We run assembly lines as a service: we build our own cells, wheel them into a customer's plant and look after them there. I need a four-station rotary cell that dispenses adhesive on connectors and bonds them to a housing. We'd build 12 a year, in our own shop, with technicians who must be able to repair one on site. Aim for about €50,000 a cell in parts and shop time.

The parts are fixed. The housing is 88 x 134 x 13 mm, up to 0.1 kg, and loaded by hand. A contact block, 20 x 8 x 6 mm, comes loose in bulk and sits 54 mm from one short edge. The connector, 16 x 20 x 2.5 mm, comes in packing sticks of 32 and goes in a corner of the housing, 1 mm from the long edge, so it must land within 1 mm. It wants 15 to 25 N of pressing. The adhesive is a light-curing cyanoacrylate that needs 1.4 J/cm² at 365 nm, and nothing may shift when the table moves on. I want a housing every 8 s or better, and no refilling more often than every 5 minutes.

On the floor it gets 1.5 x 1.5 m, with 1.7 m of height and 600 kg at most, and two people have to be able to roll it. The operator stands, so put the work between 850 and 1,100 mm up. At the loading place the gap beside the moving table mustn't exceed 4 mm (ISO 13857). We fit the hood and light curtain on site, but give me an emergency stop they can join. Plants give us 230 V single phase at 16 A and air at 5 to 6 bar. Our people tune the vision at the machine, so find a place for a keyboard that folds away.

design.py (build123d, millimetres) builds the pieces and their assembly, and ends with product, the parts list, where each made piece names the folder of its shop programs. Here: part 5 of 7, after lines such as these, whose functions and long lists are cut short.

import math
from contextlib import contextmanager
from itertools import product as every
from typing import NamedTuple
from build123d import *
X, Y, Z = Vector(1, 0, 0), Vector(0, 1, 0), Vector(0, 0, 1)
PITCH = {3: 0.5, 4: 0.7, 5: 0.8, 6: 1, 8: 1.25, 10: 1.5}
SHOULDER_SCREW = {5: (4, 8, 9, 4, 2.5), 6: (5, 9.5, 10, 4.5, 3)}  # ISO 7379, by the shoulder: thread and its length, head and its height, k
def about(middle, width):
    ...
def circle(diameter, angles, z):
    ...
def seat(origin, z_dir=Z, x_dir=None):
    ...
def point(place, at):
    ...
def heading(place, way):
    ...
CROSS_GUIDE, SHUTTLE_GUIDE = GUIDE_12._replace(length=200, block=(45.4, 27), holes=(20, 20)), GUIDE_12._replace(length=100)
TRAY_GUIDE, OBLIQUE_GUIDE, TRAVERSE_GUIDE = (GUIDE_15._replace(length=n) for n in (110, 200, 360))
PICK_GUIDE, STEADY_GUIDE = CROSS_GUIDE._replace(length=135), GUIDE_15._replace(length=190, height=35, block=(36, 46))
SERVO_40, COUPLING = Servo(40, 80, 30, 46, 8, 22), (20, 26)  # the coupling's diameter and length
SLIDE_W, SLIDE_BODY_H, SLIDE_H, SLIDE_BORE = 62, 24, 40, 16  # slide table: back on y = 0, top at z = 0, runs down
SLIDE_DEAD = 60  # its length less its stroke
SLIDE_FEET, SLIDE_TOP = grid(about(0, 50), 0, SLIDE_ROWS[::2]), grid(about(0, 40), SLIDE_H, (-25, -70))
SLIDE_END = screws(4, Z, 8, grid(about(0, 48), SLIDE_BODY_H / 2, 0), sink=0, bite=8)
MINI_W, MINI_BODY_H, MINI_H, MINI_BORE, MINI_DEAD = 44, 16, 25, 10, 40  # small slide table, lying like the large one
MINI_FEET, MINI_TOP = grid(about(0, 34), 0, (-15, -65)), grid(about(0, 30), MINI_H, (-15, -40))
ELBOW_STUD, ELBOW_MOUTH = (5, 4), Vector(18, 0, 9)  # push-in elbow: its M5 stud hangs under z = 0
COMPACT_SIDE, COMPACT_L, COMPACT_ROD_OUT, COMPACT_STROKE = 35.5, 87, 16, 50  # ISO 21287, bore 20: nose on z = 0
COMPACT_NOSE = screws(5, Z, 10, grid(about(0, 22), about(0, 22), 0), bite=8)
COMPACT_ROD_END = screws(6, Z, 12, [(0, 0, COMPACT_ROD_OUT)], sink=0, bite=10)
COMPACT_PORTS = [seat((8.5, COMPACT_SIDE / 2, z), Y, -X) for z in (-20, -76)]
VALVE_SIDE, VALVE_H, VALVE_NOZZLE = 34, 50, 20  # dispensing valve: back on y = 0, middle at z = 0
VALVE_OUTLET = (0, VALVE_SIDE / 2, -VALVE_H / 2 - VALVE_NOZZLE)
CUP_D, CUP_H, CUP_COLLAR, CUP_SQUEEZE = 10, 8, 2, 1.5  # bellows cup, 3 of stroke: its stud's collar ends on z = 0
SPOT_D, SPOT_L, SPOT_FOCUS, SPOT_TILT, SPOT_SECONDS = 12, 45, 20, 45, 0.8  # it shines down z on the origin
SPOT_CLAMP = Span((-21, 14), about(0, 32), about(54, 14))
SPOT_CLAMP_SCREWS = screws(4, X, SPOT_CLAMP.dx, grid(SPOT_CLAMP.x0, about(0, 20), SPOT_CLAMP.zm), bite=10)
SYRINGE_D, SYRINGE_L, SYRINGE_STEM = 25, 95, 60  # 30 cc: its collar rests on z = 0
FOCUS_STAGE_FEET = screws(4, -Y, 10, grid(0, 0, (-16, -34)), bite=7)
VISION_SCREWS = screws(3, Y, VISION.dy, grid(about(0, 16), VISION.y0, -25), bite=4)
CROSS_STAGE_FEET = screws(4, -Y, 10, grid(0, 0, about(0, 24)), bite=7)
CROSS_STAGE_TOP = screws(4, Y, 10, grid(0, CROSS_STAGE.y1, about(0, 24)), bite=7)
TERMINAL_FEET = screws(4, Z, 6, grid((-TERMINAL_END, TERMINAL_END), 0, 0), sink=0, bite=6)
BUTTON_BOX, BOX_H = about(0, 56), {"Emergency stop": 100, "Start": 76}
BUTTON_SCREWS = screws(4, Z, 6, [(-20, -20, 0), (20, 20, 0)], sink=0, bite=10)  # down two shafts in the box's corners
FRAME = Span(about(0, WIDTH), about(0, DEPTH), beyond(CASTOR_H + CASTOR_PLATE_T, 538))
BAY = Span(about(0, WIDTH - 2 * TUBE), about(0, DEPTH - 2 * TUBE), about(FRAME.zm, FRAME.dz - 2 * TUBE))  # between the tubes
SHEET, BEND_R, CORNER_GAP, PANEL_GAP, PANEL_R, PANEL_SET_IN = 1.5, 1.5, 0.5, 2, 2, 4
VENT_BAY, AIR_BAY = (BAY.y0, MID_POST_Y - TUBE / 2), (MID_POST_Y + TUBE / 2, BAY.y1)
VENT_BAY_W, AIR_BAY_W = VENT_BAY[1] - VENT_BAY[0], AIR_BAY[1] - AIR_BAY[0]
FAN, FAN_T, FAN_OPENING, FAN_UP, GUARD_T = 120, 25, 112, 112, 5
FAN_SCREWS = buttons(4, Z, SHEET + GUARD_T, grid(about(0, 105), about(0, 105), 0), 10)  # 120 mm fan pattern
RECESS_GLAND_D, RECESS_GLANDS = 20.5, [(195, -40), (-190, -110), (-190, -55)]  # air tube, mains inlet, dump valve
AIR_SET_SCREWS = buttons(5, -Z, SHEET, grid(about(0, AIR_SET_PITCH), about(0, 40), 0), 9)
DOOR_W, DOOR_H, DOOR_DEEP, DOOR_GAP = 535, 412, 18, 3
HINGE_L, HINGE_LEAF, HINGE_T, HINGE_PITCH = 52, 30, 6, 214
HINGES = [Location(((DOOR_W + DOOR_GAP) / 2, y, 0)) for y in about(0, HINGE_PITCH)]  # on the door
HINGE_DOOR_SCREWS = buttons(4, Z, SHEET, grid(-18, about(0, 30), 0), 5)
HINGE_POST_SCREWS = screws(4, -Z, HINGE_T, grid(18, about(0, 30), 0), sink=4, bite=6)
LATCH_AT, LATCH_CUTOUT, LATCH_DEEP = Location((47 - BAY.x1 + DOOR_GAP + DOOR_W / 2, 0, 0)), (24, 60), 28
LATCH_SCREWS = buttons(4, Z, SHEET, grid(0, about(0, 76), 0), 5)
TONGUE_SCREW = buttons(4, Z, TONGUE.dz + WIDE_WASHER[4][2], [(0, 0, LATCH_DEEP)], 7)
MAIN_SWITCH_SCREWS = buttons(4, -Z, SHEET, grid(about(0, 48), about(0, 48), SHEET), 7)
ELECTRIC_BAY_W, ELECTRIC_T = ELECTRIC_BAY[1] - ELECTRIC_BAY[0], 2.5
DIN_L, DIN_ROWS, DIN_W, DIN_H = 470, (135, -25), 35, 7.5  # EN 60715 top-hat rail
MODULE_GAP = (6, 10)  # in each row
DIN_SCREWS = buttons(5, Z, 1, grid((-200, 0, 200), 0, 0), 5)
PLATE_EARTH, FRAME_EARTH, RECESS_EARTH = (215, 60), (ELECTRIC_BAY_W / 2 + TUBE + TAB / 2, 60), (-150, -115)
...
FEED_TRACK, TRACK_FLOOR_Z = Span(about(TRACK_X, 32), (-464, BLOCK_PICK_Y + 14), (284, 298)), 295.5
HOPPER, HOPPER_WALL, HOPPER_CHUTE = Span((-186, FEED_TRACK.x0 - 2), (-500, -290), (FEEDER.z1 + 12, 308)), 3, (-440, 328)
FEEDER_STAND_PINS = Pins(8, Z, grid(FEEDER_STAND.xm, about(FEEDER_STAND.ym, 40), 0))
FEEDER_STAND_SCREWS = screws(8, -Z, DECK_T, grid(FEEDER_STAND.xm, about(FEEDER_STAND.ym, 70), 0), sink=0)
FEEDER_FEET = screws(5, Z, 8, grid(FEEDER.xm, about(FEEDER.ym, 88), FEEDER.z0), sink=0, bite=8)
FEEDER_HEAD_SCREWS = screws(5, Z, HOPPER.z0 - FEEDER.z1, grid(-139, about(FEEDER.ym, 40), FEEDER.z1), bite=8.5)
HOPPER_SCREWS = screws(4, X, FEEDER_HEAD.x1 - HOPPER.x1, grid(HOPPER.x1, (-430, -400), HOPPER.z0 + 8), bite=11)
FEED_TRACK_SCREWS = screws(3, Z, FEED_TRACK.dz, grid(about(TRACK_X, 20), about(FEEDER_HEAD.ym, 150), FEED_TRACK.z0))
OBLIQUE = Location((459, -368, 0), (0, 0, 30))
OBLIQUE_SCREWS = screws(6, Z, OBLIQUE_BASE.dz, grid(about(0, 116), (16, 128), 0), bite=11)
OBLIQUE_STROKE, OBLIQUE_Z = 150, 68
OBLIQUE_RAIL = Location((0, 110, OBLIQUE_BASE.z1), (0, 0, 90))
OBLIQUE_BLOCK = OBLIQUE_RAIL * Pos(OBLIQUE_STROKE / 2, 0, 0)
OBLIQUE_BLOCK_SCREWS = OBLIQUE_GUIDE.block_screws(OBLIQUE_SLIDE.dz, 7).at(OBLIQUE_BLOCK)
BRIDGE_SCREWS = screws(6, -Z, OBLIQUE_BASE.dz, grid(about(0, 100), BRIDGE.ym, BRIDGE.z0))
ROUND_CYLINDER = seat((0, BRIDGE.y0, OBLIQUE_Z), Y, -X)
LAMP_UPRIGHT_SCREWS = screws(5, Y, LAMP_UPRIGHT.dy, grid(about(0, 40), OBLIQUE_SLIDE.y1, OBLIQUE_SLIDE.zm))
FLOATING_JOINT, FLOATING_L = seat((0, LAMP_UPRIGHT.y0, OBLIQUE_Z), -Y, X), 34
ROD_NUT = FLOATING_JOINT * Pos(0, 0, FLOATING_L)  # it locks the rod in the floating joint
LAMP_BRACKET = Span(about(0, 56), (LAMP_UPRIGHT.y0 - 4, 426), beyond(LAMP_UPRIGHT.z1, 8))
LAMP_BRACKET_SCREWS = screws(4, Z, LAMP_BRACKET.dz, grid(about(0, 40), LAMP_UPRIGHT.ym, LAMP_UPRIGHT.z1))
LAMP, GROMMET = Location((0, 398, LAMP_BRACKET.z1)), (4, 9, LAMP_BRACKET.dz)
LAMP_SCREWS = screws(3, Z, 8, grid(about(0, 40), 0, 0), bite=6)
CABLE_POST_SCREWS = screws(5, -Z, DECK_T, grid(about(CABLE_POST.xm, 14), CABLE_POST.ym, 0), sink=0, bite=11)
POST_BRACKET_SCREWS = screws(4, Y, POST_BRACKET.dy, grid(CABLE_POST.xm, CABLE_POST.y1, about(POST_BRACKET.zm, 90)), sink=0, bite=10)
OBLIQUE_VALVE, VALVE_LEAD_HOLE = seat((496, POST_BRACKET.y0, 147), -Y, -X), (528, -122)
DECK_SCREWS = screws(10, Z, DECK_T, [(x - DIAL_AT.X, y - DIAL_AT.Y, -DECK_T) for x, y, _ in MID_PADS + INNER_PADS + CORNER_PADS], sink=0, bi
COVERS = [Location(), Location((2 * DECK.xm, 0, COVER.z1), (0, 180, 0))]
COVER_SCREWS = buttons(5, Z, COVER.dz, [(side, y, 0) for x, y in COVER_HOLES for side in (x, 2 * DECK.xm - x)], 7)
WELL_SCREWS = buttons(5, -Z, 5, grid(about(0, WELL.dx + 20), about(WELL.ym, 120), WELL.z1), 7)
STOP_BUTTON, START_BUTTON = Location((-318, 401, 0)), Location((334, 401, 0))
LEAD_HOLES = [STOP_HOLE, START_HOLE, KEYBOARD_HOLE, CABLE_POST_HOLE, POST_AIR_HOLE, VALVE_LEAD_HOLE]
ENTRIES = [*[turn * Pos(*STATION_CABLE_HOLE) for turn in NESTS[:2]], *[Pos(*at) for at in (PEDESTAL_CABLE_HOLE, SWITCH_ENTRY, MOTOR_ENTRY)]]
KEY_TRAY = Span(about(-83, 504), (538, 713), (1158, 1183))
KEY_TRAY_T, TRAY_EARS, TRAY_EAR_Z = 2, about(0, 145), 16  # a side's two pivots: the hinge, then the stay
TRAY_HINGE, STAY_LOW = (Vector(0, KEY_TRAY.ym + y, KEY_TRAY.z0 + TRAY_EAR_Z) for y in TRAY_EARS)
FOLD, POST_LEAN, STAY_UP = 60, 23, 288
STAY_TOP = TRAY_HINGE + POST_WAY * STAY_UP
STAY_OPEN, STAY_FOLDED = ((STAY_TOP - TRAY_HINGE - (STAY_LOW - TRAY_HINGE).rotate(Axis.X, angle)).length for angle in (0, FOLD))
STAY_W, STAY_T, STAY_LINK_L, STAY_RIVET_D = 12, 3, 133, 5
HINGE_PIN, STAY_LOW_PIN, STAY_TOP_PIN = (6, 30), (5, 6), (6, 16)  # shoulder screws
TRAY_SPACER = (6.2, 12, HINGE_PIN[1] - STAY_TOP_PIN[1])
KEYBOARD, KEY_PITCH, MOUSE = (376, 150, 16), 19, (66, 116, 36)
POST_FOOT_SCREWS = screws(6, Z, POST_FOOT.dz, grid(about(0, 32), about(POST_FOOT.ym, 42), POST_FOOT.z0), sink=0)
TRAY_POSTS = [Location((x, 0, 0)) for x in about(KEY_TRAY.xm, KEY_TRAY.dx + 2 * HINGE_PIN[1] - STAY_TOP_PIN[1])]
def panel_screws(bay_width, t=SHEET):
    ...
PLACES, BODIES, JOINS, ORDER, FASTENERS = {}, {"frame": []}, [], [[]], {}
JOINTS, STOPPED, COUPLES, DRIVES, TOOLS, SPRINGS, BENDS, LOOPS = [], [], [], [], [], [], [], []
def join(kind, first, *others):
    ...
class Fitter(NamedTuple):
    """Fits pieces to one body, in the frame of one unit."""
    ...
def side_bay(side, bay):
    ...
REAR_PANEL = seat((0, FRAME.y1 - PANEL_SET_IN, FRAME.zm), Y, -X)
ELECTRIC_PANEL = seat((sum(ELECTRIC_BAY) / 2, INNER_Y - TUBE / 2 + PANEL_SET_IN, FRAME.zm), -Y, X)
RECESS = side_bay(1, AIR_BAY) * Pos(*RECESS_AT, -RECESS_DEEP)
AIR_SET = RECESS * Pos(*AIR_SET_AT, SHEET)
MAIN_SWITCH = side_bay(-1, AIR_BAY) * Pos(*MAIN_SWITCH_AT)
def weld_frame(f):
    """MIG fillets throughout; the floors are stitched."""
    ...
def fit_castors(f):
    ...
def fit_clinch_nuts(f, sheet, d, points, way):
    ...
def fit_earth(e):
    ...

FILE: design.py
def fit_electrics(f):
    e = f.within(ELECTRIC_PANEL)
    fit_earth(e.within(Pos(*FRAME_EARTH)))
    with e.bench("electrics", Z, travel=40):
        fit_clinch_nuts(e, e.fit("Electrical plate", Z), 5, PLATE_NUTS, -Z)
        fit_earth(e.within(Pos(*PLATE_EARTH, ELECTRIC_T)))
        for row, y in enumerate(DIN_ROWS):
            r, x = e.within(Pos(0, y, ELECTRIC_T)), 5 - DIN_L / 2
            rail = r.fit("Top-hat rail", Z, DIN_SCREWS)
            for name in MODULE_ROWS[row]:
                join("snap", r.fit(name, Z, at=Pos(x + MODULES[name][0] / 2, 0, 0)), rail)
                x += MODULES[name][0] + MODULE_GAP[row]
    e.screw(panel_screws(ELECTRIC_BAY_W, ELECTRIC_T), reach=150)


def fit_panels(f):
    for side in (-1, 1):
        v = f.within(side_bay(side, VENT_BAY))
        with v.bench(f"vent panel {side:+}", Z, panel_screws(VENT_BAY_W)):
            v.fit("Vent panel", Z)
            v.within(Pos(0, FAN_UP)).fit("Fan", -Z)
            v.within(Pos(0, FAN_UP)).fit("Fan guard", Z, FAN_SCREWS)
    a, r = f.within(side_bay(1, AIR_BAY)), f.within(RECESS)
    with a.bench("air panel", Z, panel_screws(AIR_BAY_W), travel=150):
        front, recess = a.fit("Air panel", Z), r.fit("Air recess", -Z)
        join("weld", front, recess)  # TIG stitches
        fit_clinch_nuts(r, recess, 5, [(*RECESS_EARTH, SHEET)], Z)
        fit_earth(r.within(seat(RECESS_EARTH, -Z, -X)))
        f.within(AIR_SET).fit("Air set", Z, AIR_SET_SCREWS, travel=120)
        for piece, (x, y) in zip(("Cable gland", "Mains inlet", "Cable gland"), RECESS_GLANDS):
            r.fit(piece, Z, at=Pos(x, y, SHEET))
            r.fit("Gland nut", -Z, at=Pos(x, y, -5))
    p, m = f.within(side_bay(-1, AIR_BAY)), f.within(MAIN_SWITCH)
    with p.bench("side panel", Z, panel_screws(AIR_BAY_W)):
        p.fit("Side panel", Z)
        switch = m.step([m.part("Main switch"), m.part("Main switch handle", body="main switch")], Z)
        m.screw(MAIN_SWITCH_SCREWS)
    m.joint("main switch", "hinge", (0, 0, 0), Z, (0, 90), holds_by=switch)
    f.within(REAR_PANEL).fit("Rear panel", Z, panel_screws(BAY.dx))


def fit_door(f, name, side, seal):
    post = f.within(seat((side * (BAY.x1 - DOOR_GAP - DOOR_W / 2), FRAME.y0, FRAME.zm), Y, side * X))
    door = post.on(f"{name} door")
    latch = door.within(LATCH_AT)
    with post.bench(door.body, -Z, HINGE_POST_SCREWS.at(*HINGES)):
        BENDS.append([seal, door.fit("Door", Z)])
        for h in map(door.within, HINGES):
            leaves = h.step([h.part("Hinge door leaf"), h.part("Hinge post leaf", body=f.body)], -Z)
            h.screw(HINGE_DOOR_SCREWS)
        lock = latch.step([latch.part("Latch housing"), latch.part("Latch spindle", body=f"{name} latch")], -Z)
        latch.screw(LATCH_SCREWS)
    tongue = latch.on(f"{name} latch")
    tongue.fit("Latch tongue", Z)
    tongue.washers(TONGUE_SCREW, travel=100)
    tongue.screw(TONGUE_SCREW, reach=100)
    post.joint(door.body, "hinge", (HINGES[0].position.X, 0, -HINGE_T), -Y, (0, 180), after={f"{name} latch": 90})
    STOPPED.append({"joint": door.body, "at": 180, "between": leaves})
    latch.joint(f"{name} latch", "hinge", (0, 0, 0), Z, (0, 90), holds_by=lock)


def fit_deck(t):
    with t.bench("deck", Z, DECK_SCREWS, travel=120):
        deck = t.fit("Deck", Z)
        t.pin(deck, RISER_PINS, PEDESTAL_PINS, FEEDER_STAND_PINS, *map(BASE_PINS.at, NESTS[:2]))
        join("press", deck, *t.step([t.part("Cable entry", entry) for entry in ENTRIES], -Z, 30))
        join("press", deck, *t.step([t.part("Lead grommet", Pos(*at)) for at in LEAD_HOLES], -Z, 30))
        t.within(OBLIQUE).fit("Lamp well", -Z, WELL_SCREWS)
        t.within(DECK_VALVES).fit("Valve terminal", Z, TERMINAL_FEET)
        t.fit("Switch post", Z, SWITCH_POST_SCREWS)
        t.fit("Cable post", Z, CABLE_POST_SCREWS)
        t.fit("Post bracket", Y, POST_BRACKET_SCREWS)
        t.solenoid("Oblique valve", OBLIQUE_VALVE, "out")
        t.fit("Feeder stand", Z, FEEDER_STAND_SCREWS)
        for p in BAND_POSTS:
            t.within(Location(p)).fit("Band post", Z, BAND_POST_FOOT)
    t.step([t.part("Service cover", place) for place in COVERS], Z)
    t.screw(COVER_SCREWS)
    for place, name in ((STOP_BUTTON, "Emergency stop"), (START_BUTTON, "Start")):
        b = t.within(place)
        b.step([b.part(f"{name} box"), b.part(f"{name} button", Pos(0, 0, BOX_H[name] + 8))], Z)
        b.screw(BUTTON_SCREWS, reach=BOX_H[name])


def fit_indexer(t):
    cam_axis, dial, cam = Pos(0, CAM_Y, CAM_Z), t.on("dial"), t.on("cam shaft")
    t.pin(t.fit("Riser", Z, RISER_SCREWS), INDEXER_PINS)
    globoid = cam.part("Globoidal cam", cam_axis)
    followers = [dial.part("Cam follower", seat(p, Vector(p[0], p[1]))) for p in circle(2 * FOLLOWER_R[0], range(-90, 270, 360 // FOLLOWERS), CAM_Z)]
    turret = dial.part("Indexer turret")
    unit = [t.part("Indexer housing"), t.part("Indexer access cover"), turret, *followers, globoid, cam.part("Cam shaft")]
    unit.append(t.part("Output seal", Pos(0, 0, INDEXER.z1 - SEAL_W)))
    for side, z in zip((-1, 1), OUTPUT_BEARING_Z):
        upright, level = seat((0, 0, z), side * Z), cam_axis * seat((0, 0, 0), side * X)
        bearing, face = level * Pos(0, 0, CAM_BEARING_X), level * Pos(0, 0, INDEXER.x1)
        unit += [t.part("Output bearing cup", upright), dial.part("Output bearing cone", upright), t.part("Cam bearing cup", bearing), cam.part("Cam bearing cone", bearing)]
        unit += [t.part("Cam bearing cover", face), t.part("Cam shaft seal", face * Pos(0, 0, -2)), cam.part("Cam lock nut", level * Pos(0, 0, CAM_L / 2))]
    t.step(unit, Z, 250)
    t.screw(INDEXER_FEET)
    cam.fit("Parallel key", Z)
    motor = t.step([t.part("Gear motor case"), cam.part("Gear motor output")], X)
    t.screw(GEARBOX_SCREWS)
    cam.fit("Switch cam", -X, at=cam_axis)
    cam.set_screw((sum(SWITCH_CAM_X) / 2, CAM_Y, CAM_Z + CAM_SHAFT_D / 2), Z)
    t.fit("Proximity switch", -Y, at=DWELL_SWITCH, travel=50)
    t.fit("Switch nut", -Y, at=seat((SWITCH_POST.xm, SWITCH_POST.y0, CAM_Z), -Y), travel=30)
    t.fit("Home bracket", Z, HOME_SCREWS)
    t.fit("Proximity switch", Z, at=HOME_SWITCH)
    t.fit("Switch nut", Z, at=Pos(HOME_SENSOR_X, 0, HOME_BRACKET.z1), travel=30)
    join("press", turret, dial.fit("Diamond pin 8", Z, at=seat(DIAL_PIN[0], Z, DIAL_PIN[0][:2])))
    t.joint("dial", "hinge", (0, 0, CAM_Z), Z)
    t.joint("cam shaft", "hinge", cam_axis.position, X)
    # The dial steps 90 degrees in 270 of the cam, and rests for the other 90; ratio and speed are means
    COUPLES.append({"follows": "cam shaft", "drive": "dial", "ratio": STOPS, "between": [globoid, followers[0]], "unit": True})
    DRIVES.append({"joint": "dial", "by": motor, "rated": 28, "peak": 55, "speed": 180, "brake": True})


def fit_dial(t):
    dial = t.on("dial")
    with dial.bench("dial", Z, DIAL_SCREWS):
        plate = dial.fit("Dial", Z, HOME_MARK)
        for n in map(dial.within, NESTS):
            n.pin(plate, NEST_PINS)
            n.fit("Nest", Z, NEST_SCREWS)
            n.fit("Clamp bar", Z, CLAMP_BAR_SCREWS)
            for name, place in FENCES:
                n.within(place).fit(name, Z, FENCE_SCREWS[name], travel=20)
            n.step([n.part("Ball plunger", PLUNGER), n.part("Plunger ball", PLUNGER * Pos(0, 0, -BALL_OUT))], -X, 25)
    t.fit("Rim band", Z, BAND_POST_TOP.at(*map(Location, BAND_POSTS)))


def fit_head(h, slide, body):
    """Plate, air slide and height knob, alike on all three heads."""
    h.fit("Head plate", Y)
    pair = h.step([h.part(f"{slide} body", HEAD_SLIDE), h.part(f"{slide} table", HEAD_SLIDE, body)], Y)
    h.screw(HEAD_SLIDE_SCREWS)
    h.within(HEAD_SLIDE).fit("Jack lug", Z, SLIDE_END)
    h.fit("Knob block", Z, KNOB_BLOCK_SCREWS)
    h.fit("Height knob", Z, at=Pos(0, KNOB_Y, KNOB_BLOCK.z1 + KNOB_NECK_L - KNOB_STEM_L))
    return pair


def fit_valve(f, place, joint):
    v = f.within(place)
    v.step([v.part("Dispensing valve body"), v.part("Dispensing valve adjuster", Pos(0, VALVE_SIDE / 2, VALVE_H / 2)), v.part("Dispensing valve nozzle", Pos(VALVE_OUTLET))], Y, 50)
    f.screw(joint)
    v.fit("Needle", -Z, at=Pos(VALVE_OUTLET), travel=10)


def fit_spot_head(s):
    s.fit("Spot clamp", X, SPOT_CLAMP_SCREWS, travel=20)
    s.fit("Spot head", -Z, travel=25)
    s.set_screw((SPOT_D / 2, 0, SPOT_CLAMP.zm), X)


def fit_suction_cup(c):
    stud, _ = c.step([c.part("Cup stud"), c.part("Suction cup")], -Z, 10)
    c.tool(stud, (0, 0, -CUP_H))


def cup_of(body):
    return next(name for name in BODIES[body] if name.startswith("Suction cup"))


def fit_vision_sensor(v, piece):
    v.fit("Focus stage", Y, FOCUS_STAGE_FEET)
    v.fit(piece, Y, VISION_SCREWS)


def fit_syringe(f):
    s = f.within(Pos(*HANDLER_SYRINGE, SYRINGE_CLAMP.z1))
    s.fit("Syringe", Z, travel=120)
    s.set_screw((SYRINGE_D / 2, 0, -HOLDER_T / 2), X)


def fit_servo(f, place, screw, body):
    way = -heading(place, Z)
    coupling = f.on(body).fit("Servo coupling", way, at=place * Pos(0, 0, SERVO_40.shaft_length + 1), travel=50)
    motor = f.step([f.part("Servo case", place), f.part("Servo rotor", place, body)], way, 50)
    f.screw(SERVO_40.screws().at(place))
    join("clamp", coupling, screw, motor[1])
    return motor


def lamp_away(station):
    return {"after": {"oblique": -OBLIQUE_STROKE}} if station == "right" else {}


def fit_transfer(s, name):
    feed, spindle, cross, pick = (s.on(f"{name} {axis}") for axis in ("feed", "feed screw", "cross", "pick lift"))
    s.guide("Steady", STEADY_GUIDE, STEADY_RAIL, STEADY_BLOCK, feed.body)
    feed.elbows(STEADY_BLOCK * STEADY_PORT)
    feed.fit("Steady arm", -X, STEADY_SCREWS.at(STEADY_BLOCK))
    s.fit("Hose duct", Z, HOSE_DUCT_SCREWS)
    rail, screw, nut = s.step([s.part("Feed stage rail"), spindle.part("Feed stage screw"), feed.part("Feed stage block")], Z)
    s.screw(STAGE_FEET)
    motor = fit_servo(s, FEED_MOTOR, screw, spindle.body)
    feed.fit("Feed bracket", Z, FEED_BRACKET_FEET)
    feed.fit("Cross beam", Z, CROSS_BEAM_SCREWS, STEADY_ARM_SCREWS)
    feed.guide("Cross", CROSS_GUIDE, CROSS_RAIL, CROSS_BLOCK, cross.body)
    rodless = s.step([feed.part("Rodless cylinder body"), cross.part("Rodless cylinder slider")], Y, 50)
    feed.screw(RODLESS_FEET)
    with cross.bench(f"{name} tower", Z, CROSS_BLOCK_SCREWS, SLIDER_SCREWS):
        cross.fit("Tower foot", Z)
        cross.fit("Tower post", Z, TOWER_POST_SCREWS)
        lift = s.step([cross.part("Pick slide body", PICK_SLIDE), pick.part("Pick slide table", PICK_SLIDE)], X)
        cross.screw(PICK_SLIDE_SCREWS)
        pick.fit("Pick plate", X, FINGER_PLATE_SCREWS)
        pick.fit("Pick arm", Z, PICK_ARM_SCREWS)
        fit_suction_cup(pick.within(CUP_PORT))
        pick.within(BARB_PORT).fit("Hose barb", -Z, travel=10)
        cross.solenoid("Solenoid valve", VACUUM_VALVE, "back")
    cross.fit("Tower guard", -Y, TOWER_GUARD_SCREWS)
    s.slide(feed.body, (STAGE.xm, STAGE_BLOCK.ym, FEED_Z), Y, (0, FEED_STROKE), motor, 340, 250, [(rail, nut)] * 2, 1000, **lamp_away(name))
    s.joint(spindle.body, "hinge", (STAGE.xm, STAGE_BEARING_Y[0], FEED_Z), Y)
    COUPLES.append({"follows": spindle.body, "drive": feed.body, "ratio": -360 / FEED_LEAD, "between": [screw, nut], "unit": True})
    feed.slide(cross.body, CROSS_BLOCK.position, X, CROSS_RANGE, rodless, 100, 200)
    cross.slide(pick.body, point(PICK_SLIDE, (0, SLIDE_BODY_H / 2, -SLIDE_DEAD)), -Z, (0, PICK_STROKE), lift, 60, 200, peak=80, brake=True)


def fit_magazine(s, name):
    tray = s.on(f"{name} tray")
    for leg in SHELF_LEGS:
        s.within(leg).fit("Shelf leg", Z, LEG_FEET)
    with s.bench(f"{name} shelf", Z, LEG_TOPS.at(*SHELF_LEGS)):
        s.fit("Shelf", Z)
        s.fit("Pusher bracket", Z, PUSHER_BRACKET_SCREWS)
        pusher = s.step([s.part("Compact cylinder body", TRAY_CYLINDER), tray.part("Compact cylinder rod", TRAY_CYLINDER)], -Y)
        s.screw(COMPACT_NOSE.at(TRAY_CYLINDER))
        s.within(TRAY_CYLINDER).elbows(*COMPACT_PORTS)
        s.guide("Tray", TRAY_GUIDE, TRAY_RAIL, TRAY_BLOCK, tray.body)
        s.fit("Magazine post", Z, MAGAZINE_POST_FEET)
        for frame in STOP_FRAMES:
            s.within(frame).fit("Stop frame", Z, STOP_FRAME_FEET)
    with tray.bench(tray.body, Z, TRAY_BLOCK_SCREWS, COMPACT_ROD_END.at(TRAY_CYLINDER)):
        tray.fit("Tray base", Z)
        lug = tray.fit("Rod block", Z, ROD_BLOCK_SCREWS)
        carrier = tray.fit("Connector tray", Z, POCKET_BAR_SCREWS)
        tray.fit("Tray rib", Z, TRAY_RIB_SCREWS)
    s.fit("Stop tie", Z, *STOP_TIE_SCREWS)
    bumper = s.bumper(TRAY_BUMPER, TRAY_BUMPER.position.Y - STOP_TIE.y1)
    s.slide(tray.body, TRAY_BLOCK.position, Y, (0, COMPACT_STROKE), pusher, 118, 150, [pusher, (lug, bumper)])
    return carrier, s.fit("Magazine block", Z, MAGAZINE_SCREWS)

def fit_punch(p, name, holder):
    punch, flange = p.on(f"{name} punch"), SPRING_SEAT + SPRING_FITTED
    bush = p.fit("Punch bush", -Z, at=seat((0, 0, -PRESS_SHELF), -Z), travel=20)
    join("press", holder, bush)
    spring = p.fit("Punch spring", -Z, at=Pos(0, 0, SPRING_SEAT))
    stem = punch.fit("Press punch", -Z)
    washer, = punch.washers(PUNCH_SCREW)
    punch.screw(PUNCH_SCREW)
    p.tool(stem, (0, 0, -PUNCH_L))
    p.joint(punch.body, "slide", (0, 0, -PRESS_SHELF / 2), Z, (0, PUNCH_TRAVEL))
    STOPPED.extend([{"joint": punch.body, "at": 0, "between": [washer, holder]}, {"joint": punch.body, "at": PUNCH_TRAVEL, "between": [stem, bush]}])
    SPRINGS.append({"copy": spring, "from": [p.body, point(p.frame, (0, 0, flange))], "to": [punch.body, point(p.frame, (0, 0, SPRING_SEAT))]})


def fit_side_head(s, name):
    shuttle, head = s.on(f"{name} shuttle"), s.on(f"{name} head")
    with s.bench(f"{name} arm", -X, ARM_SCREWS, travel=120):
        s.fit("Overhang arm", X)
        s.fit("Cylinder flange", X, FLANGE_SCREWS)
        cylinder = s.step([s.part("Compact cylinder body", SHUTTLE_CYLINDER), shuttle.part("Compact cylinder rod", SHUTTLE_CYLINDER)], -X)
        s.screw(COMPACT_NOSE.at(SHUTTLE_CYLINDER))
        s.within(SHUTTLE_CYLINDER).elbows(*COMPACT_PORTS)
    s.fit("Cup ring", -X, CUP_RING_SCREWS)
    s.fit("Shuttle plate", Z, RAIL_PLATE_SCREWS, travel=130)
    s.fit("Gusset", Z, GUSSET_TOP_SCREWS, GUSSET_ARM_SCREWS, GUSSET_BEAM_SCREWS)
    for rail, carriage in zip(SHUTTLE_RAILS, SHUTTLE_BLOCKS):
        s.guide("Shuttle", SHUTTLE_GUIDE, rail, carriage, shuttle.body)
    with shuttle.bench(f"{name} head plate", Y, SHUTTLE_BLOCK_SCREWS, COMPACT_ROD_END.at(SHUTTLE_CYLINDER)):
        slide = fit_head(shuttle.within(SIDE_HEAD), "Head slide", head.body)
        shuttle.fit("Drive lug", -X, LUG_SCREWS)
    with head.bench(f"{name} tools", Y, TOOL_PLATE_SCREWS.at(SIDE_HEAD)):
        head.fit("Tool plate", Y)
        head.fit("Syringe holder", -Y, SYRINGE_HOLDER_SCREWS)
        head.within(SIDE_CLAMP).fit("Syringe clamp", X, SYRINGE_CLAMP_SCREWS)
        with head.bench(f"{name} tool cheek", -Z, TOOL_CHEEK_SCREWS):
            head.fit("Tool cheek", X)
            fit_valve(head, SIDE_VALVE, SIDE_VALVE_SCREWS)
            fit_spot_head(head.within(SIDE_SPOT))
            fit_punch(head.within(PUNCH_AT), name, head.fit("Press holder", -X, PRESS_HOLDER_SCREWS))
        fit_syringe(head.within(SIDE_CLAMP))
    with s.bench(f"{name} cross stage", X, STAGE_PLATE_SCREWS, travel=30):
        s.fit("Stage plate", X)
        s.within(BEAD_STAGE).fit("Cross stage", Y, CROSS_STAGE_FEET)
    with s.bench(f"{name} bead sensor", X, CROSS_STAGE_TOP.at(BEAD_STAGE)):
        s.fit("Sensor hanger", X)
        fit_vision_sensor(s.within(BEAD_SENSOR), "Bead sensor")
    s.slide(shuttle.body, SHUTTLE_BLOCKS[0].position, X, (0, COMPACT_STROKE), cylinder, 118, 150)
    shuttle.slide(head.body, point(SIDE_HEAD * HEAD_SLIDE, (0, SLIDE_BODY_H / 2, -SLIDE_DEAD)), -Z, (0, HEAD_STROKE), slide, 150, 150, **lamp_away(name))


def fit_station(s, name):
    with s.bench(f"{name} station", Z, BASE_TOP_SCREWS, BASE_END_SCREWS):
        s.pin(s.fit("Station base", Z), *map(UPRIGHT_PIN.at, UPRIGHTS))
        fit_transfer(s, name)
        tray, magazine = fit_magazine(s, name)
        left, _ = [s.within(upright).fit("Upright", Z, UPRIGHT_FEET) for upright in UPRIGHTS]
        s.pin(left, ARM_PINS)
        s.fit("Beam", Z, BEAM_SCREWS.at(*UPRIGHTS), travel=140)
        s.within(STATION_VALVES).fit("Valve terminal", Z, TERMINAL_FEET)
        s.fit("Sensor arm", Z, SENSOR_ARM_SCREWS)
        with s.bench(f"{name} tray sensor", Z, SENSOR_PLATE_SCREWS):
            s.fit("Sensor plate", Z)
            fit_vision_sensor(s.within(TRAY_SENSOR), "Vision sensor")
        fit_side_head(s, name)
    s.fit("Vacuum ejector", -Z)
    s.screw(BASE_LOW_SCREWS, EJECTOR_SCREWS, reach=100)
    connector = s.on(f"{name} tray").fit("Connector", Z, at=Pos(TRAY_POCKET), travel=8)
    join("rests", connector, tray)
    BENDS.append([cup_of(f"{name} pick lift"), connector])
    with s.bench(f"{name} stick", Z, travel=40):
        for k in range(1, 8):
            s.fit("Stacked connector", Z, at=Pos(STICK.xm, STICK.ym, TRAY_POCKET.Z + k * CONNECTOR[2]))
        join("rests", s.fit("Connector stick", Z), magazine)


def fit_traverse(t):
    carriage, spindle = t.on("traverse"), t.on("traverse screw")

    def on_screw(y):
        return seat((TRAVERSE_X, y, TRAVERSE_Z), Y)

    def bearing(name, y, way):
        return t.step([t.part(f"{name} outer ring", on_screw(y)), spindle.part(f"{name} inner ring", on_screw(y))], way, 60)

    for rail, runner in zip(TRAVERSE_RAILS, TRAVERSE_BLOCKS):
        t.guide("Traverse", TRAVERSE_GUIDE, rail, runner, carriage.body)
    with carriage.bench("saddle", X, TRAVERSE_BLOCK_SCREWS):
        saddle = carriage.fit("Saddle", X)
        screw, nut = t.step([spindle.part("Traverse ball screw"), carriage.part("Traverse ball nut", NUT_AT)], Y, 380)
        carriage.screw(NUT_SCREWS.at(NUT_AT))
        nut_screw = BODIES[carriage.body][-1]
    near = t.fit("Fixed bearing housing", -Y, FIXED_BLOCK_SCREWS)
    for k in (1, 0):
        bearing("Angular bearing", BEARING_CAP.y1 + k * ANGULAR_BEARING[2], -Y)
    spindle.fit("Bearing lock nut", -Y, at=on_screw(BEARING_CAP.y1 - LOCK_NUT[2]))
    t.fit("Bearing cap", -Y, BEARING_CAP_SCREWS)
    outer, inner = bearing("End bearing", THREAD_Y[1], Y)
    join("press", inner, screw)
    far = t.fit("End bearing housing", Y, END_BLOCK_SCREWS)
    t.fit("Motor mount", X, MOTOR_MOUNT_SCREWS)
    motor = fit_servo(t, TRAVERSE_MOTOR, screw, spindle.body)
    t.step([t.part("Proximity switch", seat(p, X)) for p in LIMIT_SWITCHES], -X, 50)
    t.step([t.part("Switch nut", seat((WEB.x0, y, z), -X, Y)) for _, y, z in LIMIT_SWITCHES], -X, 10)
    t.slide(carriage.body, TRAVERSE_BLOCKS[0].position, Y, TRAVERSE_RANGE, motor, 170, 500, [(saddle, near), (nut_screw, far)], 500)
    t.joint(spindle.body, "hinge", (TRAVERSE_X, FIXED_BLOCK.ym, TRAVERSE_Z), Y)
    COUPLES.append({"follows": spindle.body, "drive": carriage.body, "ratio": -360 / TRAVERSE_LEAD, "between": [screw, nut], "unit": True})


def fit_handler_tools(lift):
    valve = lift.on("valve lift")
    lift.fit("Handler plate", X)
    lift.fit("Light bracket", X, LIGHT_BRACKET_SCREWS)
    lift.step([lift.part("Ring light", RING_LIGHT), lift.part("Light diffuser", RING_LIGHT)], Z, 30)
    lift.set_screw(point(RING_LIGHT, (LIGHT_D / 2, 0, -HOLDER_T / 2)), X)
    with lift.bench("camera mount", X, CAMERA_SLIDE_SCREWS):
        lift.fit("Camera slide", X)
        lift.fit("Camera bracket", X, CAMERA_BRACKET_SCREWS)
    lift.step([lift.part("Lens", LENS), lift.part("Camera", LENS * Pos(0, 0, LENS_L))], Z)
    lift.set_screw(point(LENS, (LENS_D / 2, 0, -HOLDER_T / 2)), X)
    lift.fit("Valve spacer", -X, VALVE_SPACER_SCREWS)
    lift.fit("Valve back plate", -X, VALVE_BACK_SCREWS)
    slide = lift.step([lift.part("Valve slide body", VALVE_SLIDE), valve.part("Valve slide table", VALVE_SLIDE)], X)
    lift.screw(VALVE_SLIDE_SCREWS)
    with valve.bench("handler valve", X, VALVE_PLATE_SCREWS):
        valve.fit("Valve plate", X)
        fit_valve(valve, HANDLER_VALVE, HANDLER_VALVE_SCREWS)
        valve.fit("Needle guide", -Z, NEEDLE_GUIDE_SCREWS, travel=30)
    with valve.bench("syringe bracket", Z, SYRINGE_ARM_SCREWS):
        valve.fit("Syringe arm", Z)
        valve.fit("Syringe hanger", -Z, SYRINGE_HANGER_SCREWS)
        valve.fit("Syringe clamp", X, SYRINGE_CLAMP_SCREWS)
    fit_syringe(valve)
    lift.slide(valve.body, point(VALVE_SLIDE, (0, MINI_BODY_H / 2, -VALVE_STROKE - MINI_DEAD / 2)), -Z, (0, VALVE_STROKE), slide, 58, 400)


def fit_gripper(g):
    """Each finger presses with about 10 N; the block weighs 0.014 N."""
    body, pinion, *jaws = g.step([g.part("Gripper body"), g.part("Gripper pinion", body="gripper pinion"), *[g.part("Gripper jaw", turn, name) for name, turn in JAWS.items()]], -Z)
    g.screw(GRIPPER_SCREWS)
    for name, turn in JAWS.items():
        g.on(name).within(turn).fit("Gripper finger", -Z, FINGER_SCREWS, travel=30)
    first, second = JAWS
    g.slide(first, (0, JAW.y1 / 2, JAW.z1 - 3), -X, (0, GRIP_STROKE), [body, jaws[0]], 20, 50)
    g.joint(second, "slide", (0, JAW.y0 / 2, JAW.z1 - 3), X, (0, GRIP_STROKE))
    STOPPED.extend({"joint": second, "at": end, "between": [body, jaws[1]]} for end in (0, GRIP_STROKE))
    g.joint("gripper pinion", "hinge", (0, 0, PINION_Z[1]), Z)
    COUPLES.append({"follows": "gripper pinion", "drive": first, "ratio": math.degrees(2 / PINION_D), "between": [pinion, jaws[0]], "unit": True})
    COUPLES.append({"follows": second, "drive": "gripper pinion", "ratio": math.radians(PINION_D / 2), "between": [jaws[1], pinion], "unit": True})
    g.tool(body, (0, 0, FINGER.z0))


def fit_pick_unit(t):
    shuttle, lift, reach = (t.on(f"pick {axis}") for axis in ("shuttle", "lift", "reach"))
    t.guide("Pick", PICK_GUIDE, PICK_RAIL, PICK_BLOCK, shuttle.body)
    cylinder = t.step([t.part("Twin-rod cylinder body"), shuttle.part("Twin-rod cylinder rods")], Z, 30)
    t.screw(TWIN_ROD_FEET)
    with t.bench("pick stop", X, STOP_BRACKET_FEET):
        t.fit("Stop bracket", X)
        t.within(STOP_STAGE).fit("Stop stage", Y, FOCUS_STAGE_FEET)
        t.within(STOP_STAGE).fit("Stop block", Y, STOP_BLOCK_SCREWS)
        bumper = t.bumper(PICK_BUMPER, point(STOP_STAGE, (0, 0, STOP_BLOCK.z1)).Y - PICK_BUMPER.position.Y)
    with shuttle.bench("pick carrier", Z, PICK_BLOCK_SCREWS, YOKE_SCREWS):
        carrier = shuttle.fit("Pick carrier", Z)
        shuttle.fit("Pick hanger", -Z, PICK_HANGER_SCREWS)
        slide = t.step([shuttle.part("Gripper slide body", GRIPPER_SLIDE), lift.part("Gripper slide table", GRIPPER_SLIDE)], X)
        shuttle.screw(GRIPPER_SLIDE_SCREWS)
    with lift.bench("pick head", X, LIFT_PLATE_SCREWS):
        lift.fit("Pick lift plate", X)
        lift.fit("Pick head plate", X, PICK_HEAD_SCREWS)
        rodless = t.step([lift.part("Reach cylinder body"), reach.part("Reach cylinder slider")], -Z)
        lift.screw(REACH_SCREWS)
        lift.fit("Pick head rib", X, PICK_RIB_BACK_SCREW, PICK_RIB_TOE_SCREW)
        lift.within(HANDLER_SPOT).fit("Spot spacer", X, SPOT_SPACER_SCREWS, travel=20)
        fit_spot_head(lift.within(HANDLER_SPOT))
        with reach.bench("gripper", -Z, GRIPPER_PLATE_SCREWS):
            reach.fit("Gripper plate", Z)
            fit_gripper(reach.within(GRIPPER_AT))
    t.slide(shuttle.body, PICK_BLOCK.position, Y, (-PICK_SHUTTLE_STROKE, 0), cylinder, 50, 200, [(carrier, bumper), cylinder])
    shuttle.slide(lift.body, point(GRIPPER_SLIDE, (0, MINI_BODY_H / 2, -PICK_STROKE - MINI_DEAD / 2)), -Z, (0, PICK_STROKE), slide, 45, 200, peak=60, brake=True)
    lift.slide(reach.body, (REACH_SLIDER.xm, REACH.ym, REACH.zm), -X, (0, REACH_STROKE), rodless, 55, 200)


def fit_handler(t):
    carriage, lift = t.on("traverse"), t.on("lift")
    with t.bench("pedestal", -X, PEDESTAL_SCREWS, travel=400, first=[Z * 12]):
        t.fit("Pedestal base", Z)
        t.fit("Outer wall", Z, OUTER_WALL_FEET)
        for rib in RIBS:
            t.within(rib).fit("Pedestal rib", -X, RIB_SCREWS, RIB_FOOT)
        t.fit("Inner wall", Z, INNER_WALL_FEET)
        t.fit("End wall", Z, END_WALL_FEET)
    t.screw(PEDESTAL_LOW_SCREWS, reach=100)
    with t.bench("traverse", Z, OUTER_WALL_TOPS, INNER_WALL_TOPS, END_WALL_TOPS, travel=150):
        t.fit("Pedestal top", Z)
        t.fit("Traverse web", Z, WEB_FEET)
        for stay in WEB_STAYS:
            t.within(stay).fit("Web stay", -X, WEB_STAY_FEET, WEB_STAY_SCREWS)
        fit_pick_unit(t)
        t.fit("Traverse bed", X, BED_SCREWS)
        t.within(HANDLER_VALVES).fit("Valve terminal", Z, TERMINAL_FEET)
        t.fit("Sensor box", Z, SENSOR_BOX_SCREWS)
        fit_traverse(t)
        t.fit("Cable trough", -X, TROUGH_SCREWS)
        t.fit("Hose guide", Z, HOSE_GUIDE_FEET)
        t.within(Pos(FIXED_LINK)).fit("Chain end link", Z, CHAIN_LINK_SCREWS)
        carriage.fit("Chain driver", Z, CHAIN_DRIVER_SCREWS)
        carriage.within(Pos(MOVING_LINK)).fit("Chain end link", Z, CHAIN_LINK_SCREWS)
    t.fit("Solenoid bracket", X, SOLENOID_BRACKET_SCREWS, travel=30)
    t.solenoid("Solenoid valve", GRIPPER_VALVE, "ahead")
    with carriage.bench("handler head plate", X, SADDLE_SCREWS):
        slide = fit_head(carriage.within(HANDLER_HEAD), "Lift slide", lift.body)
    with lift.bench("handler tools", X, TOOL_PLATE_SCREWS.at(HANDLER_HEAD)):
        fit_handler_tools(lift)
    carriage.slide(lift.body, point(HANDLER_HEAD * HEAD_SLIDE, (0, SLIDE_BODY_H / 2, -SLIDE_DEAD)), -Z, (0, LIFT_STROKE), slide, 150, 300)


def fit_feeder(t):
    t.fit("Linear feeder", Z, FEEDER_FEET)
    t.fit("Feeder head", Z, FEEDER_HEAD_SCREWS)
    hopper = t.fit("Feeder hopper", Z, HOPPER_SCREWS)
    track = t.fit("Feed track", Z, FEED_TRACK_SCREWS)
    queue = [Location((TRACK_X, BLOCK_PICK_Y - k * (CONTACT_BLOCK[0] + 0.5), TRACK_FLOOR_Z), (0, 0, 90)) for k in range(5)]
    bulk = [Location((x, HOPPER.y1 - 18, HOPPER.z0 + HOPPER_WALL), (0, 0, 90)) for x in (*about(HOPPER.xm, 32), HOPPER.xm)]
    for holder, places in ((track, queue), (hopper, bulk)):
        for name in t.step([t.part("Contact block", place) for place in places], Z):
            join("rests", name, holder)


def fit_oblique_unit(o):
    slide = o.on("oblique")
    with o.bench("oblique unit", Z, OBLIQUE_SCREWS, travel=120, first=[Z * 10, -Y * 80]):
        o.fit("Oblique base", Z)
        o.guide("Oblique", OBLIQUE_GUIDE, OBLIQUE_RAIL, OBLIQUE_BLOCK, slide.body)
        slide.fit("Oblique slide plate", Z, OBLIQUE_BLOCK_SCREWS)
        slide.fit("Lamp upright", Y, LAMP_UPRIGHT_SCREWS)
        slide.fit("Floating joint", -Y, at=FLOATING_JOINT)
        o.fit("Cylinder bridge", Z, BRIDGE_SCREWS)
        with o.bench("round cylinder", -Y, travel=220):
            cylinder = o.step([o.part("Round cylinder body", ROUND_CYLINDER), slide.part("Round cylinder rod", ROUND_CYLINDER * Pos(0, 0, OBLIQUE_STROKE))], -Y)
            slide.fit("Rod nut", Y, at=ROD_NUT, travel=30)
        bracket = slide.fit("Lamp bracket", Z, LAMP_BRACKET_SCREWS)
        join("press", bracket, slide.fit("Lamp grommet", Z, at=LAMP * Pos(0, 0, -LAMP_BRACKET.dz)))
        slide.step([slide.part("Curing lamp", LAMP), slide.part("Light guide", LAMP)], Z)
        slide.screw(LAMP_SCREWS.at(LAMP))
    o.slide(slide.body, OBLIQUE_BLOCK.position, Y, (-OBLIQUE_STROKE, 0), cylinder, 205, 200)


def fit_pivot(p, pin, nut=True):
    d, length = pin
    p.fit(f"Shoulder screw {d}x{length}", Z, travel=length + 12)
    if nut:
        p.fit(f"Stop nut M{SHOULDER_SCREW[d][0]}", -Z, at=seat((0, 0, -KEY_TRAY_T), -Z), travel=20)


def fit_keyboard_tray(f):
    """The tray folds up about its inner corners. Open, it hangs on the ends of the stays' slots; anywhere else their friction holds it."""
    fold, floor, rise = f.on("keyboard fold"), KEY_TRAY.z0 + KEY_TRAY_T, STAY_TOP - STAY_LOW
    sides, stays = {"left stay": (KEY_TRAY.x0, -X), "right stay": (KEY_TRAY.x1, X)}, {}
    for k, p in enumerate(map(f.within, TRAY_POSTS)):
        with p.bench(f"tray post {k + 1}", Z, POST_FOOT_SCREWS):
            join("weld", p.fit("Post foot", Z), p.fit("Tray post", Z))
    with f.bench("keyboard tray", Y, travel=220):
        tray = fold.fit("Keyboard tray", Z, at=Pos(KEY_TRAY.xm, KEY_TRAY.ym, KEY_TRAY.z0))
        for name, (x, out) in sides.items():
            s = fold.within(seat(STAY_LOW + X * x, out, rise))
            stays[name] = s.step([s.part("Stay rail", body=name), s.part("Stay arm", body=f"{name} arm")], Z, 20)
            fit_pivot(s, STAY_LOW_PIN)
    f.joint(fold.body, "hinge", TRAY_HINGE + X * KEY_TRAY.xm, X, (0, FOLD), holds_by=stays["left stay"])
    STOPPED.extend({"joint": fold.body, "at": end, "between": stays["left stay"]} for end in (0, FOLD))
    for name, (x, out) in sides.items():
        hinge, top = fold.within(seat(TRAY_HINGE + X * x, out)), STAY_TOP + X * x + out * TRAY_SPACER[2]
        hinge.fit("Tray spacer", X, travel=30)
        fit_pivot(hinge, HINGE_PIN)
        fit_pivot(f.on(f"{name} arm").within(seat(top, out)), STAY_TOP_PIN, nut=False)
        fold.joint(name, "hinge", STAY_LOW + X * x + out * STAY_T, X)
        f.on(name).joint(f"{name} arm", "slide", STAY_TOP + X * x + out * STAY_LOW_PIN[1] - rise.normalized() * STAY_LINK_L, rise.normalized(), (STAY_FOLDED - STAY_OPEN, 0))
        LOOPS.append({"between": [f"{name} arm", f.body], "at": top + out * STAY_TOP_PIN[1] / 2, "axis": X})
    join("rests", fold.fit("Keyboard", Z, at=Pos(KEY_TRAY.x1 - 10 - KEYBOARD[0] / 2, KEY_TRAY.ym, floor)), tray)
    join("rests", fold.fit("Mouse", Z, at=Pos(KEY_TRAY.x0 + 66, KEY_TRAY.ym, floor)), tray)


def load_nests(dial):
    """From the front station round: how far each housing has come."""
    for k, (n, has_block) in enumerate(zip(map(dial.within, NESTS), (True, True, False, False))):
        housing = n.fit("Housing", Z, at=Pos(0, WORK.ym, WORK.z0))
        join("rests", housing, f"Nest-{k + 1}")
        if has_block:
            join("rests", n.fit("Contact block", Z, at=Pos(BLOCK_X, -BLOCK_R, WORK.z1)), housing)

def fit_cell():
    f, t = Fitter(), Fitter(TABLE)
    mullion = weld_frame(f)
    fit_castors(f)
    fit_electrics(f)
    fit_deck(t)
    fit_indexer(t)
    fit_dial(t)
    load_nests(t.on("dial"))
    fit_oblique_unit(t.within(OBLIQUE))
    fit_feeder(t)
    fit_handler(t)
    for name, place in STATIONS.items():
        fit_station(Fitter(place), name)
    fit_keyboard_tray(f)
    seal = f.fit("Door seal", -Y)
    join("glue", seal, mullion)
    fit_door(f, "left", -1, seal)
    fit_door(f, "right", 1, seal)
    fit_panels(f)


# ---- Piece list
ALUMINIUM, STEEL, SHEET_STEEL = "aluminium 6061-T6", "mild steel S235", "steel DC01"
MADE = {  # material and finish: pieces
    (STEEL, "#747474 paint"): ["Front post", "Rear post", "Mid post", "Long member", "Side member", "Inner member", "Spine member", "Castor plate", "Panel tab", "Mullion"],
    (STEEL, "zinc steel"): ["Deck"],
    (STEEL, "#eceef4 paint"): ["Tray post", "Post foot"],
    (STEEL, "#8c8c8c paint"): ["Corner pad", "Mid pad"],
    (SHEET_STEEL, "#a6a6a6 paint"): ["Door", "Vent panel", "Air panel", "Side panel", "Rear panel"],
    (SHEET_STEEL, "#f4f4f4 paint"): ["Front floor", "Rear floor", "Air recess"],
    (SHEET_STEEL, "#c4dcc0 paint"): ["Electrical plate"],
    (SHEET_STEEL, "#3a3a3a paint"): ["Keyboard tray"],
    ("aluminium 5052-H32", "#ffc088 anodised aluminium"): ["Rim band"],
    ("aluminium 7075-T6", "#a8a8a8 anodised aluminium"): ["Nest"],
    (ALUMINIUM, "#d66bd6 anodised aluminium"): ["Dial"],
    (ALUMINIUM, "#58c0c0 anodised aluminium"): ["Station base", "Overhang arm"],
    (ALUMINIUM, "#8fb48a anodised aluminium"): ["Upright"],
    (ALUMINIUM, "#d4ecd0 anodised aluminium"): ["Riser", "Cable post", "Post bracket"],
    (ALUMINIUM, "#6a6ac8 anodised aluminium"): ["Beam", "Shelf", "Knob block", "Height knob", "Syringe holder", "Syringe arm", "Syringe hanger", "Syringe clamp", "Pick head plate",
                                               "Camera slide", "Camera bracket", "Needle guide", "Sensor plate", "Stage plate"],
    (ALUMINIUM, "#a4a4d8 anodised aluminium"): ["Oblique slide plate", "Cup ring", "Lamp bracket"],
    (ALUMINIUM, "#62628a anodised aluminium"): ["Shelf leg", "Lamp upright", "Tower post"],
    (ALUMINIUM, "#c08cc0 anodised aluminium"): ["Feed bracket", "Cross beam", "Cylinder bridge", "Pick head rib", "Feeder stand"],
    (ALUMINIUM, "#5e5c60 anodised aluminium"): ["Pedestal base", "Outer wall", "Inner wall", "End wall", "Pedestal rib", "Pedestal top", "Web stay", "Handler plate", "Tool plate", "Saddle",
                                               "Fixed bearing housing", "End bearing housing", "Motor mount", "Traverse bed", "Hose guide", "Sensor arm", "Valve back plate",
                                               "Pick hanger", "Pick lift plate", "Stop bracket", "Solenoid bracket", "Steady arm", "Guide block"],
    (ALUMINIUM, "#84828a anodised aluminium"): ["Pick carrier", "Stop block", "Gripper plate", "Sensor hanger", "Clamp bar", "Stop frame", "Stop tie", "Rod block"],
    (ALUMINIUM, "#c0e0f0 anodised aluminium"): ["Traverse web"],
    (ALUMINIUM, "#262626 anodised aluminium"): ["Head plate", "Shuttle plate", "Cylinder flange", "Drive lug", "Cable trough", "Tower foot", "Bearing cap", "Pusher bracket",
                                               "Magazine post", "Magazine block", "Chain driver", "Light bracket", "Tray base", "Tray rib"],
    (ALUMINIUM, "#484648 anodised aluminium"): ["Connector tray", "Gripper finger"],
    (ALUMINIUM, "#e8ecf8 anodised aluminium"): ["Gusset", "Press holder", "Tool cheek", "Spot clamp", "Spot spacer"],
    (ALUMINIUM, "#a8a8a8 anodised aluminium"): ["Oblique base", "Band post", "Switch post", "Home bracket", "Pick plate", "Pick arm", "Feed track"],
    (ALUMINIUM, "#5fae5f anodised aluminium"): ["Valve spacer", "Valve plate", "Jack lug"],
    (ALUMINIUM, "#8a6448 anodised aluminium"): ["Stop bar"],
    (STEEL, "blackened steel"): ["Switch cam"],
    ("tool steel O1", "blackened steel"): ["Press punch"],
    ("spring steel", "zinc steel"): ["Punch spring"],
    ("PA12", "#f0f0f0 plastic"): ["Lamp well"],
    ("PC V0", "clear"): ["Service cover"],
    ("acrylic", "clear"): ["Tower guard"],
}


def thread(d, start, end, male=False, pitch=None):
    return {"male": male, "d": d, "pitch": pitch or PITCH[d], "from": start, "to": end}


def threads(*joints):
    return [thread(j.d, p, p - j.way * (j.bite + 1)) for j in joints for p in j.points]


MADE_THREADS = {"Height knob": [thread(KNOB_STEM_D, (0, 0, 0), (0, 0, KNOB_THREAD_L), True)],
                "Jack lug": [thread(KNOB_STEM_D, (0, JACK_LUG.ym, JACK_LUG.z0), (0, JACK_LUG.ym, JACK_LUG.z1))]}


def port_threads(*places):
    return [thread(ELBOW_STUD[0], port.position, point(port, (0, 0, -ELBOW_STUD[1] - 1))) for port in places]


def unit(bought, *parts, **more):
    """Each part: name, material, finish, grams and its threads."""
    return {name: {"bought": bought, "material": material, "finish": finish, "grams": grams, "threads": list(cut), **more} for name, material, finish, grams, *cut in parts}


def guide_unit(name, guide):
    kind, kilonewtons, grams = {34.7: ("standard", 2.84, 34), 45.4: ("long", 3.72, 54), 42: ("standard", 4.61, 59)}[guide.block[0]]
    bought = f"profile rail and carriage miniature {guide.width}, {kind}, {guide.length} long, {kilonewtons} kN"
    return unit(bought, (f"{name} rail", "bearing steel", "ground steel", round(0.007 * guide.width * guide.rail_height * guide.length)),
                (f"{name} carriage", "bearing steel", "ground steel", grams, *threads(guide.block_screws(5, 5))))


def slide_unit(name, stroke, bought=None):
    feet, top = [thread(5, p, Vector(p) + Y * 11) for p in SLIDE_FEET], [thread(5, p, Vector(p) - Y * 9) for p in SLIDE_TOP]
    return unit(bought or f"air cylinder slide table, twin bore 16 x {stroke}, 241 N at 6 bar, with shock absorbers, pilot check valve and two reed switches",
                (f"{name} body", "aluminium", "#6cc06c anodised aluminium", 280 + 3 * stroke, *feet, *threads(SLIDE_END)),
                (f"{name} table", "aluminium", "#4c8c4c anodised aluminium", 200 + 2 * stroke, *top))


def mini_slide_unit(name, stroke, bought, finish):
    feet, top = [thread(4, p, Vector(p) + Y * 8) for p in MINI_FEET], [thread(4, p, Vector(p) - Y * 8) for p in MINI_TOP]
    return unit(bought, (f"{name} body", "aluminium", finish, round(80 + 1.5 * stroke), *feet), (f"{name} table", "aluminium", finish, round(70 + 1.3 * stroke), *top))


def shoulder_screw_unit(pin, grams):
    (d, length), (m, reach, *_) = pin, SHOULDER_SCREW[pin[0]]
    return unit(f"shoulder screw {d} x {length}, M{m}, 12.9", (f"Shoulder screw {d}x{length}", "alloy steel 12.9", "blackened steel", grams, thread(m, (0, 0, -2), (0, 0, -reach), True)))
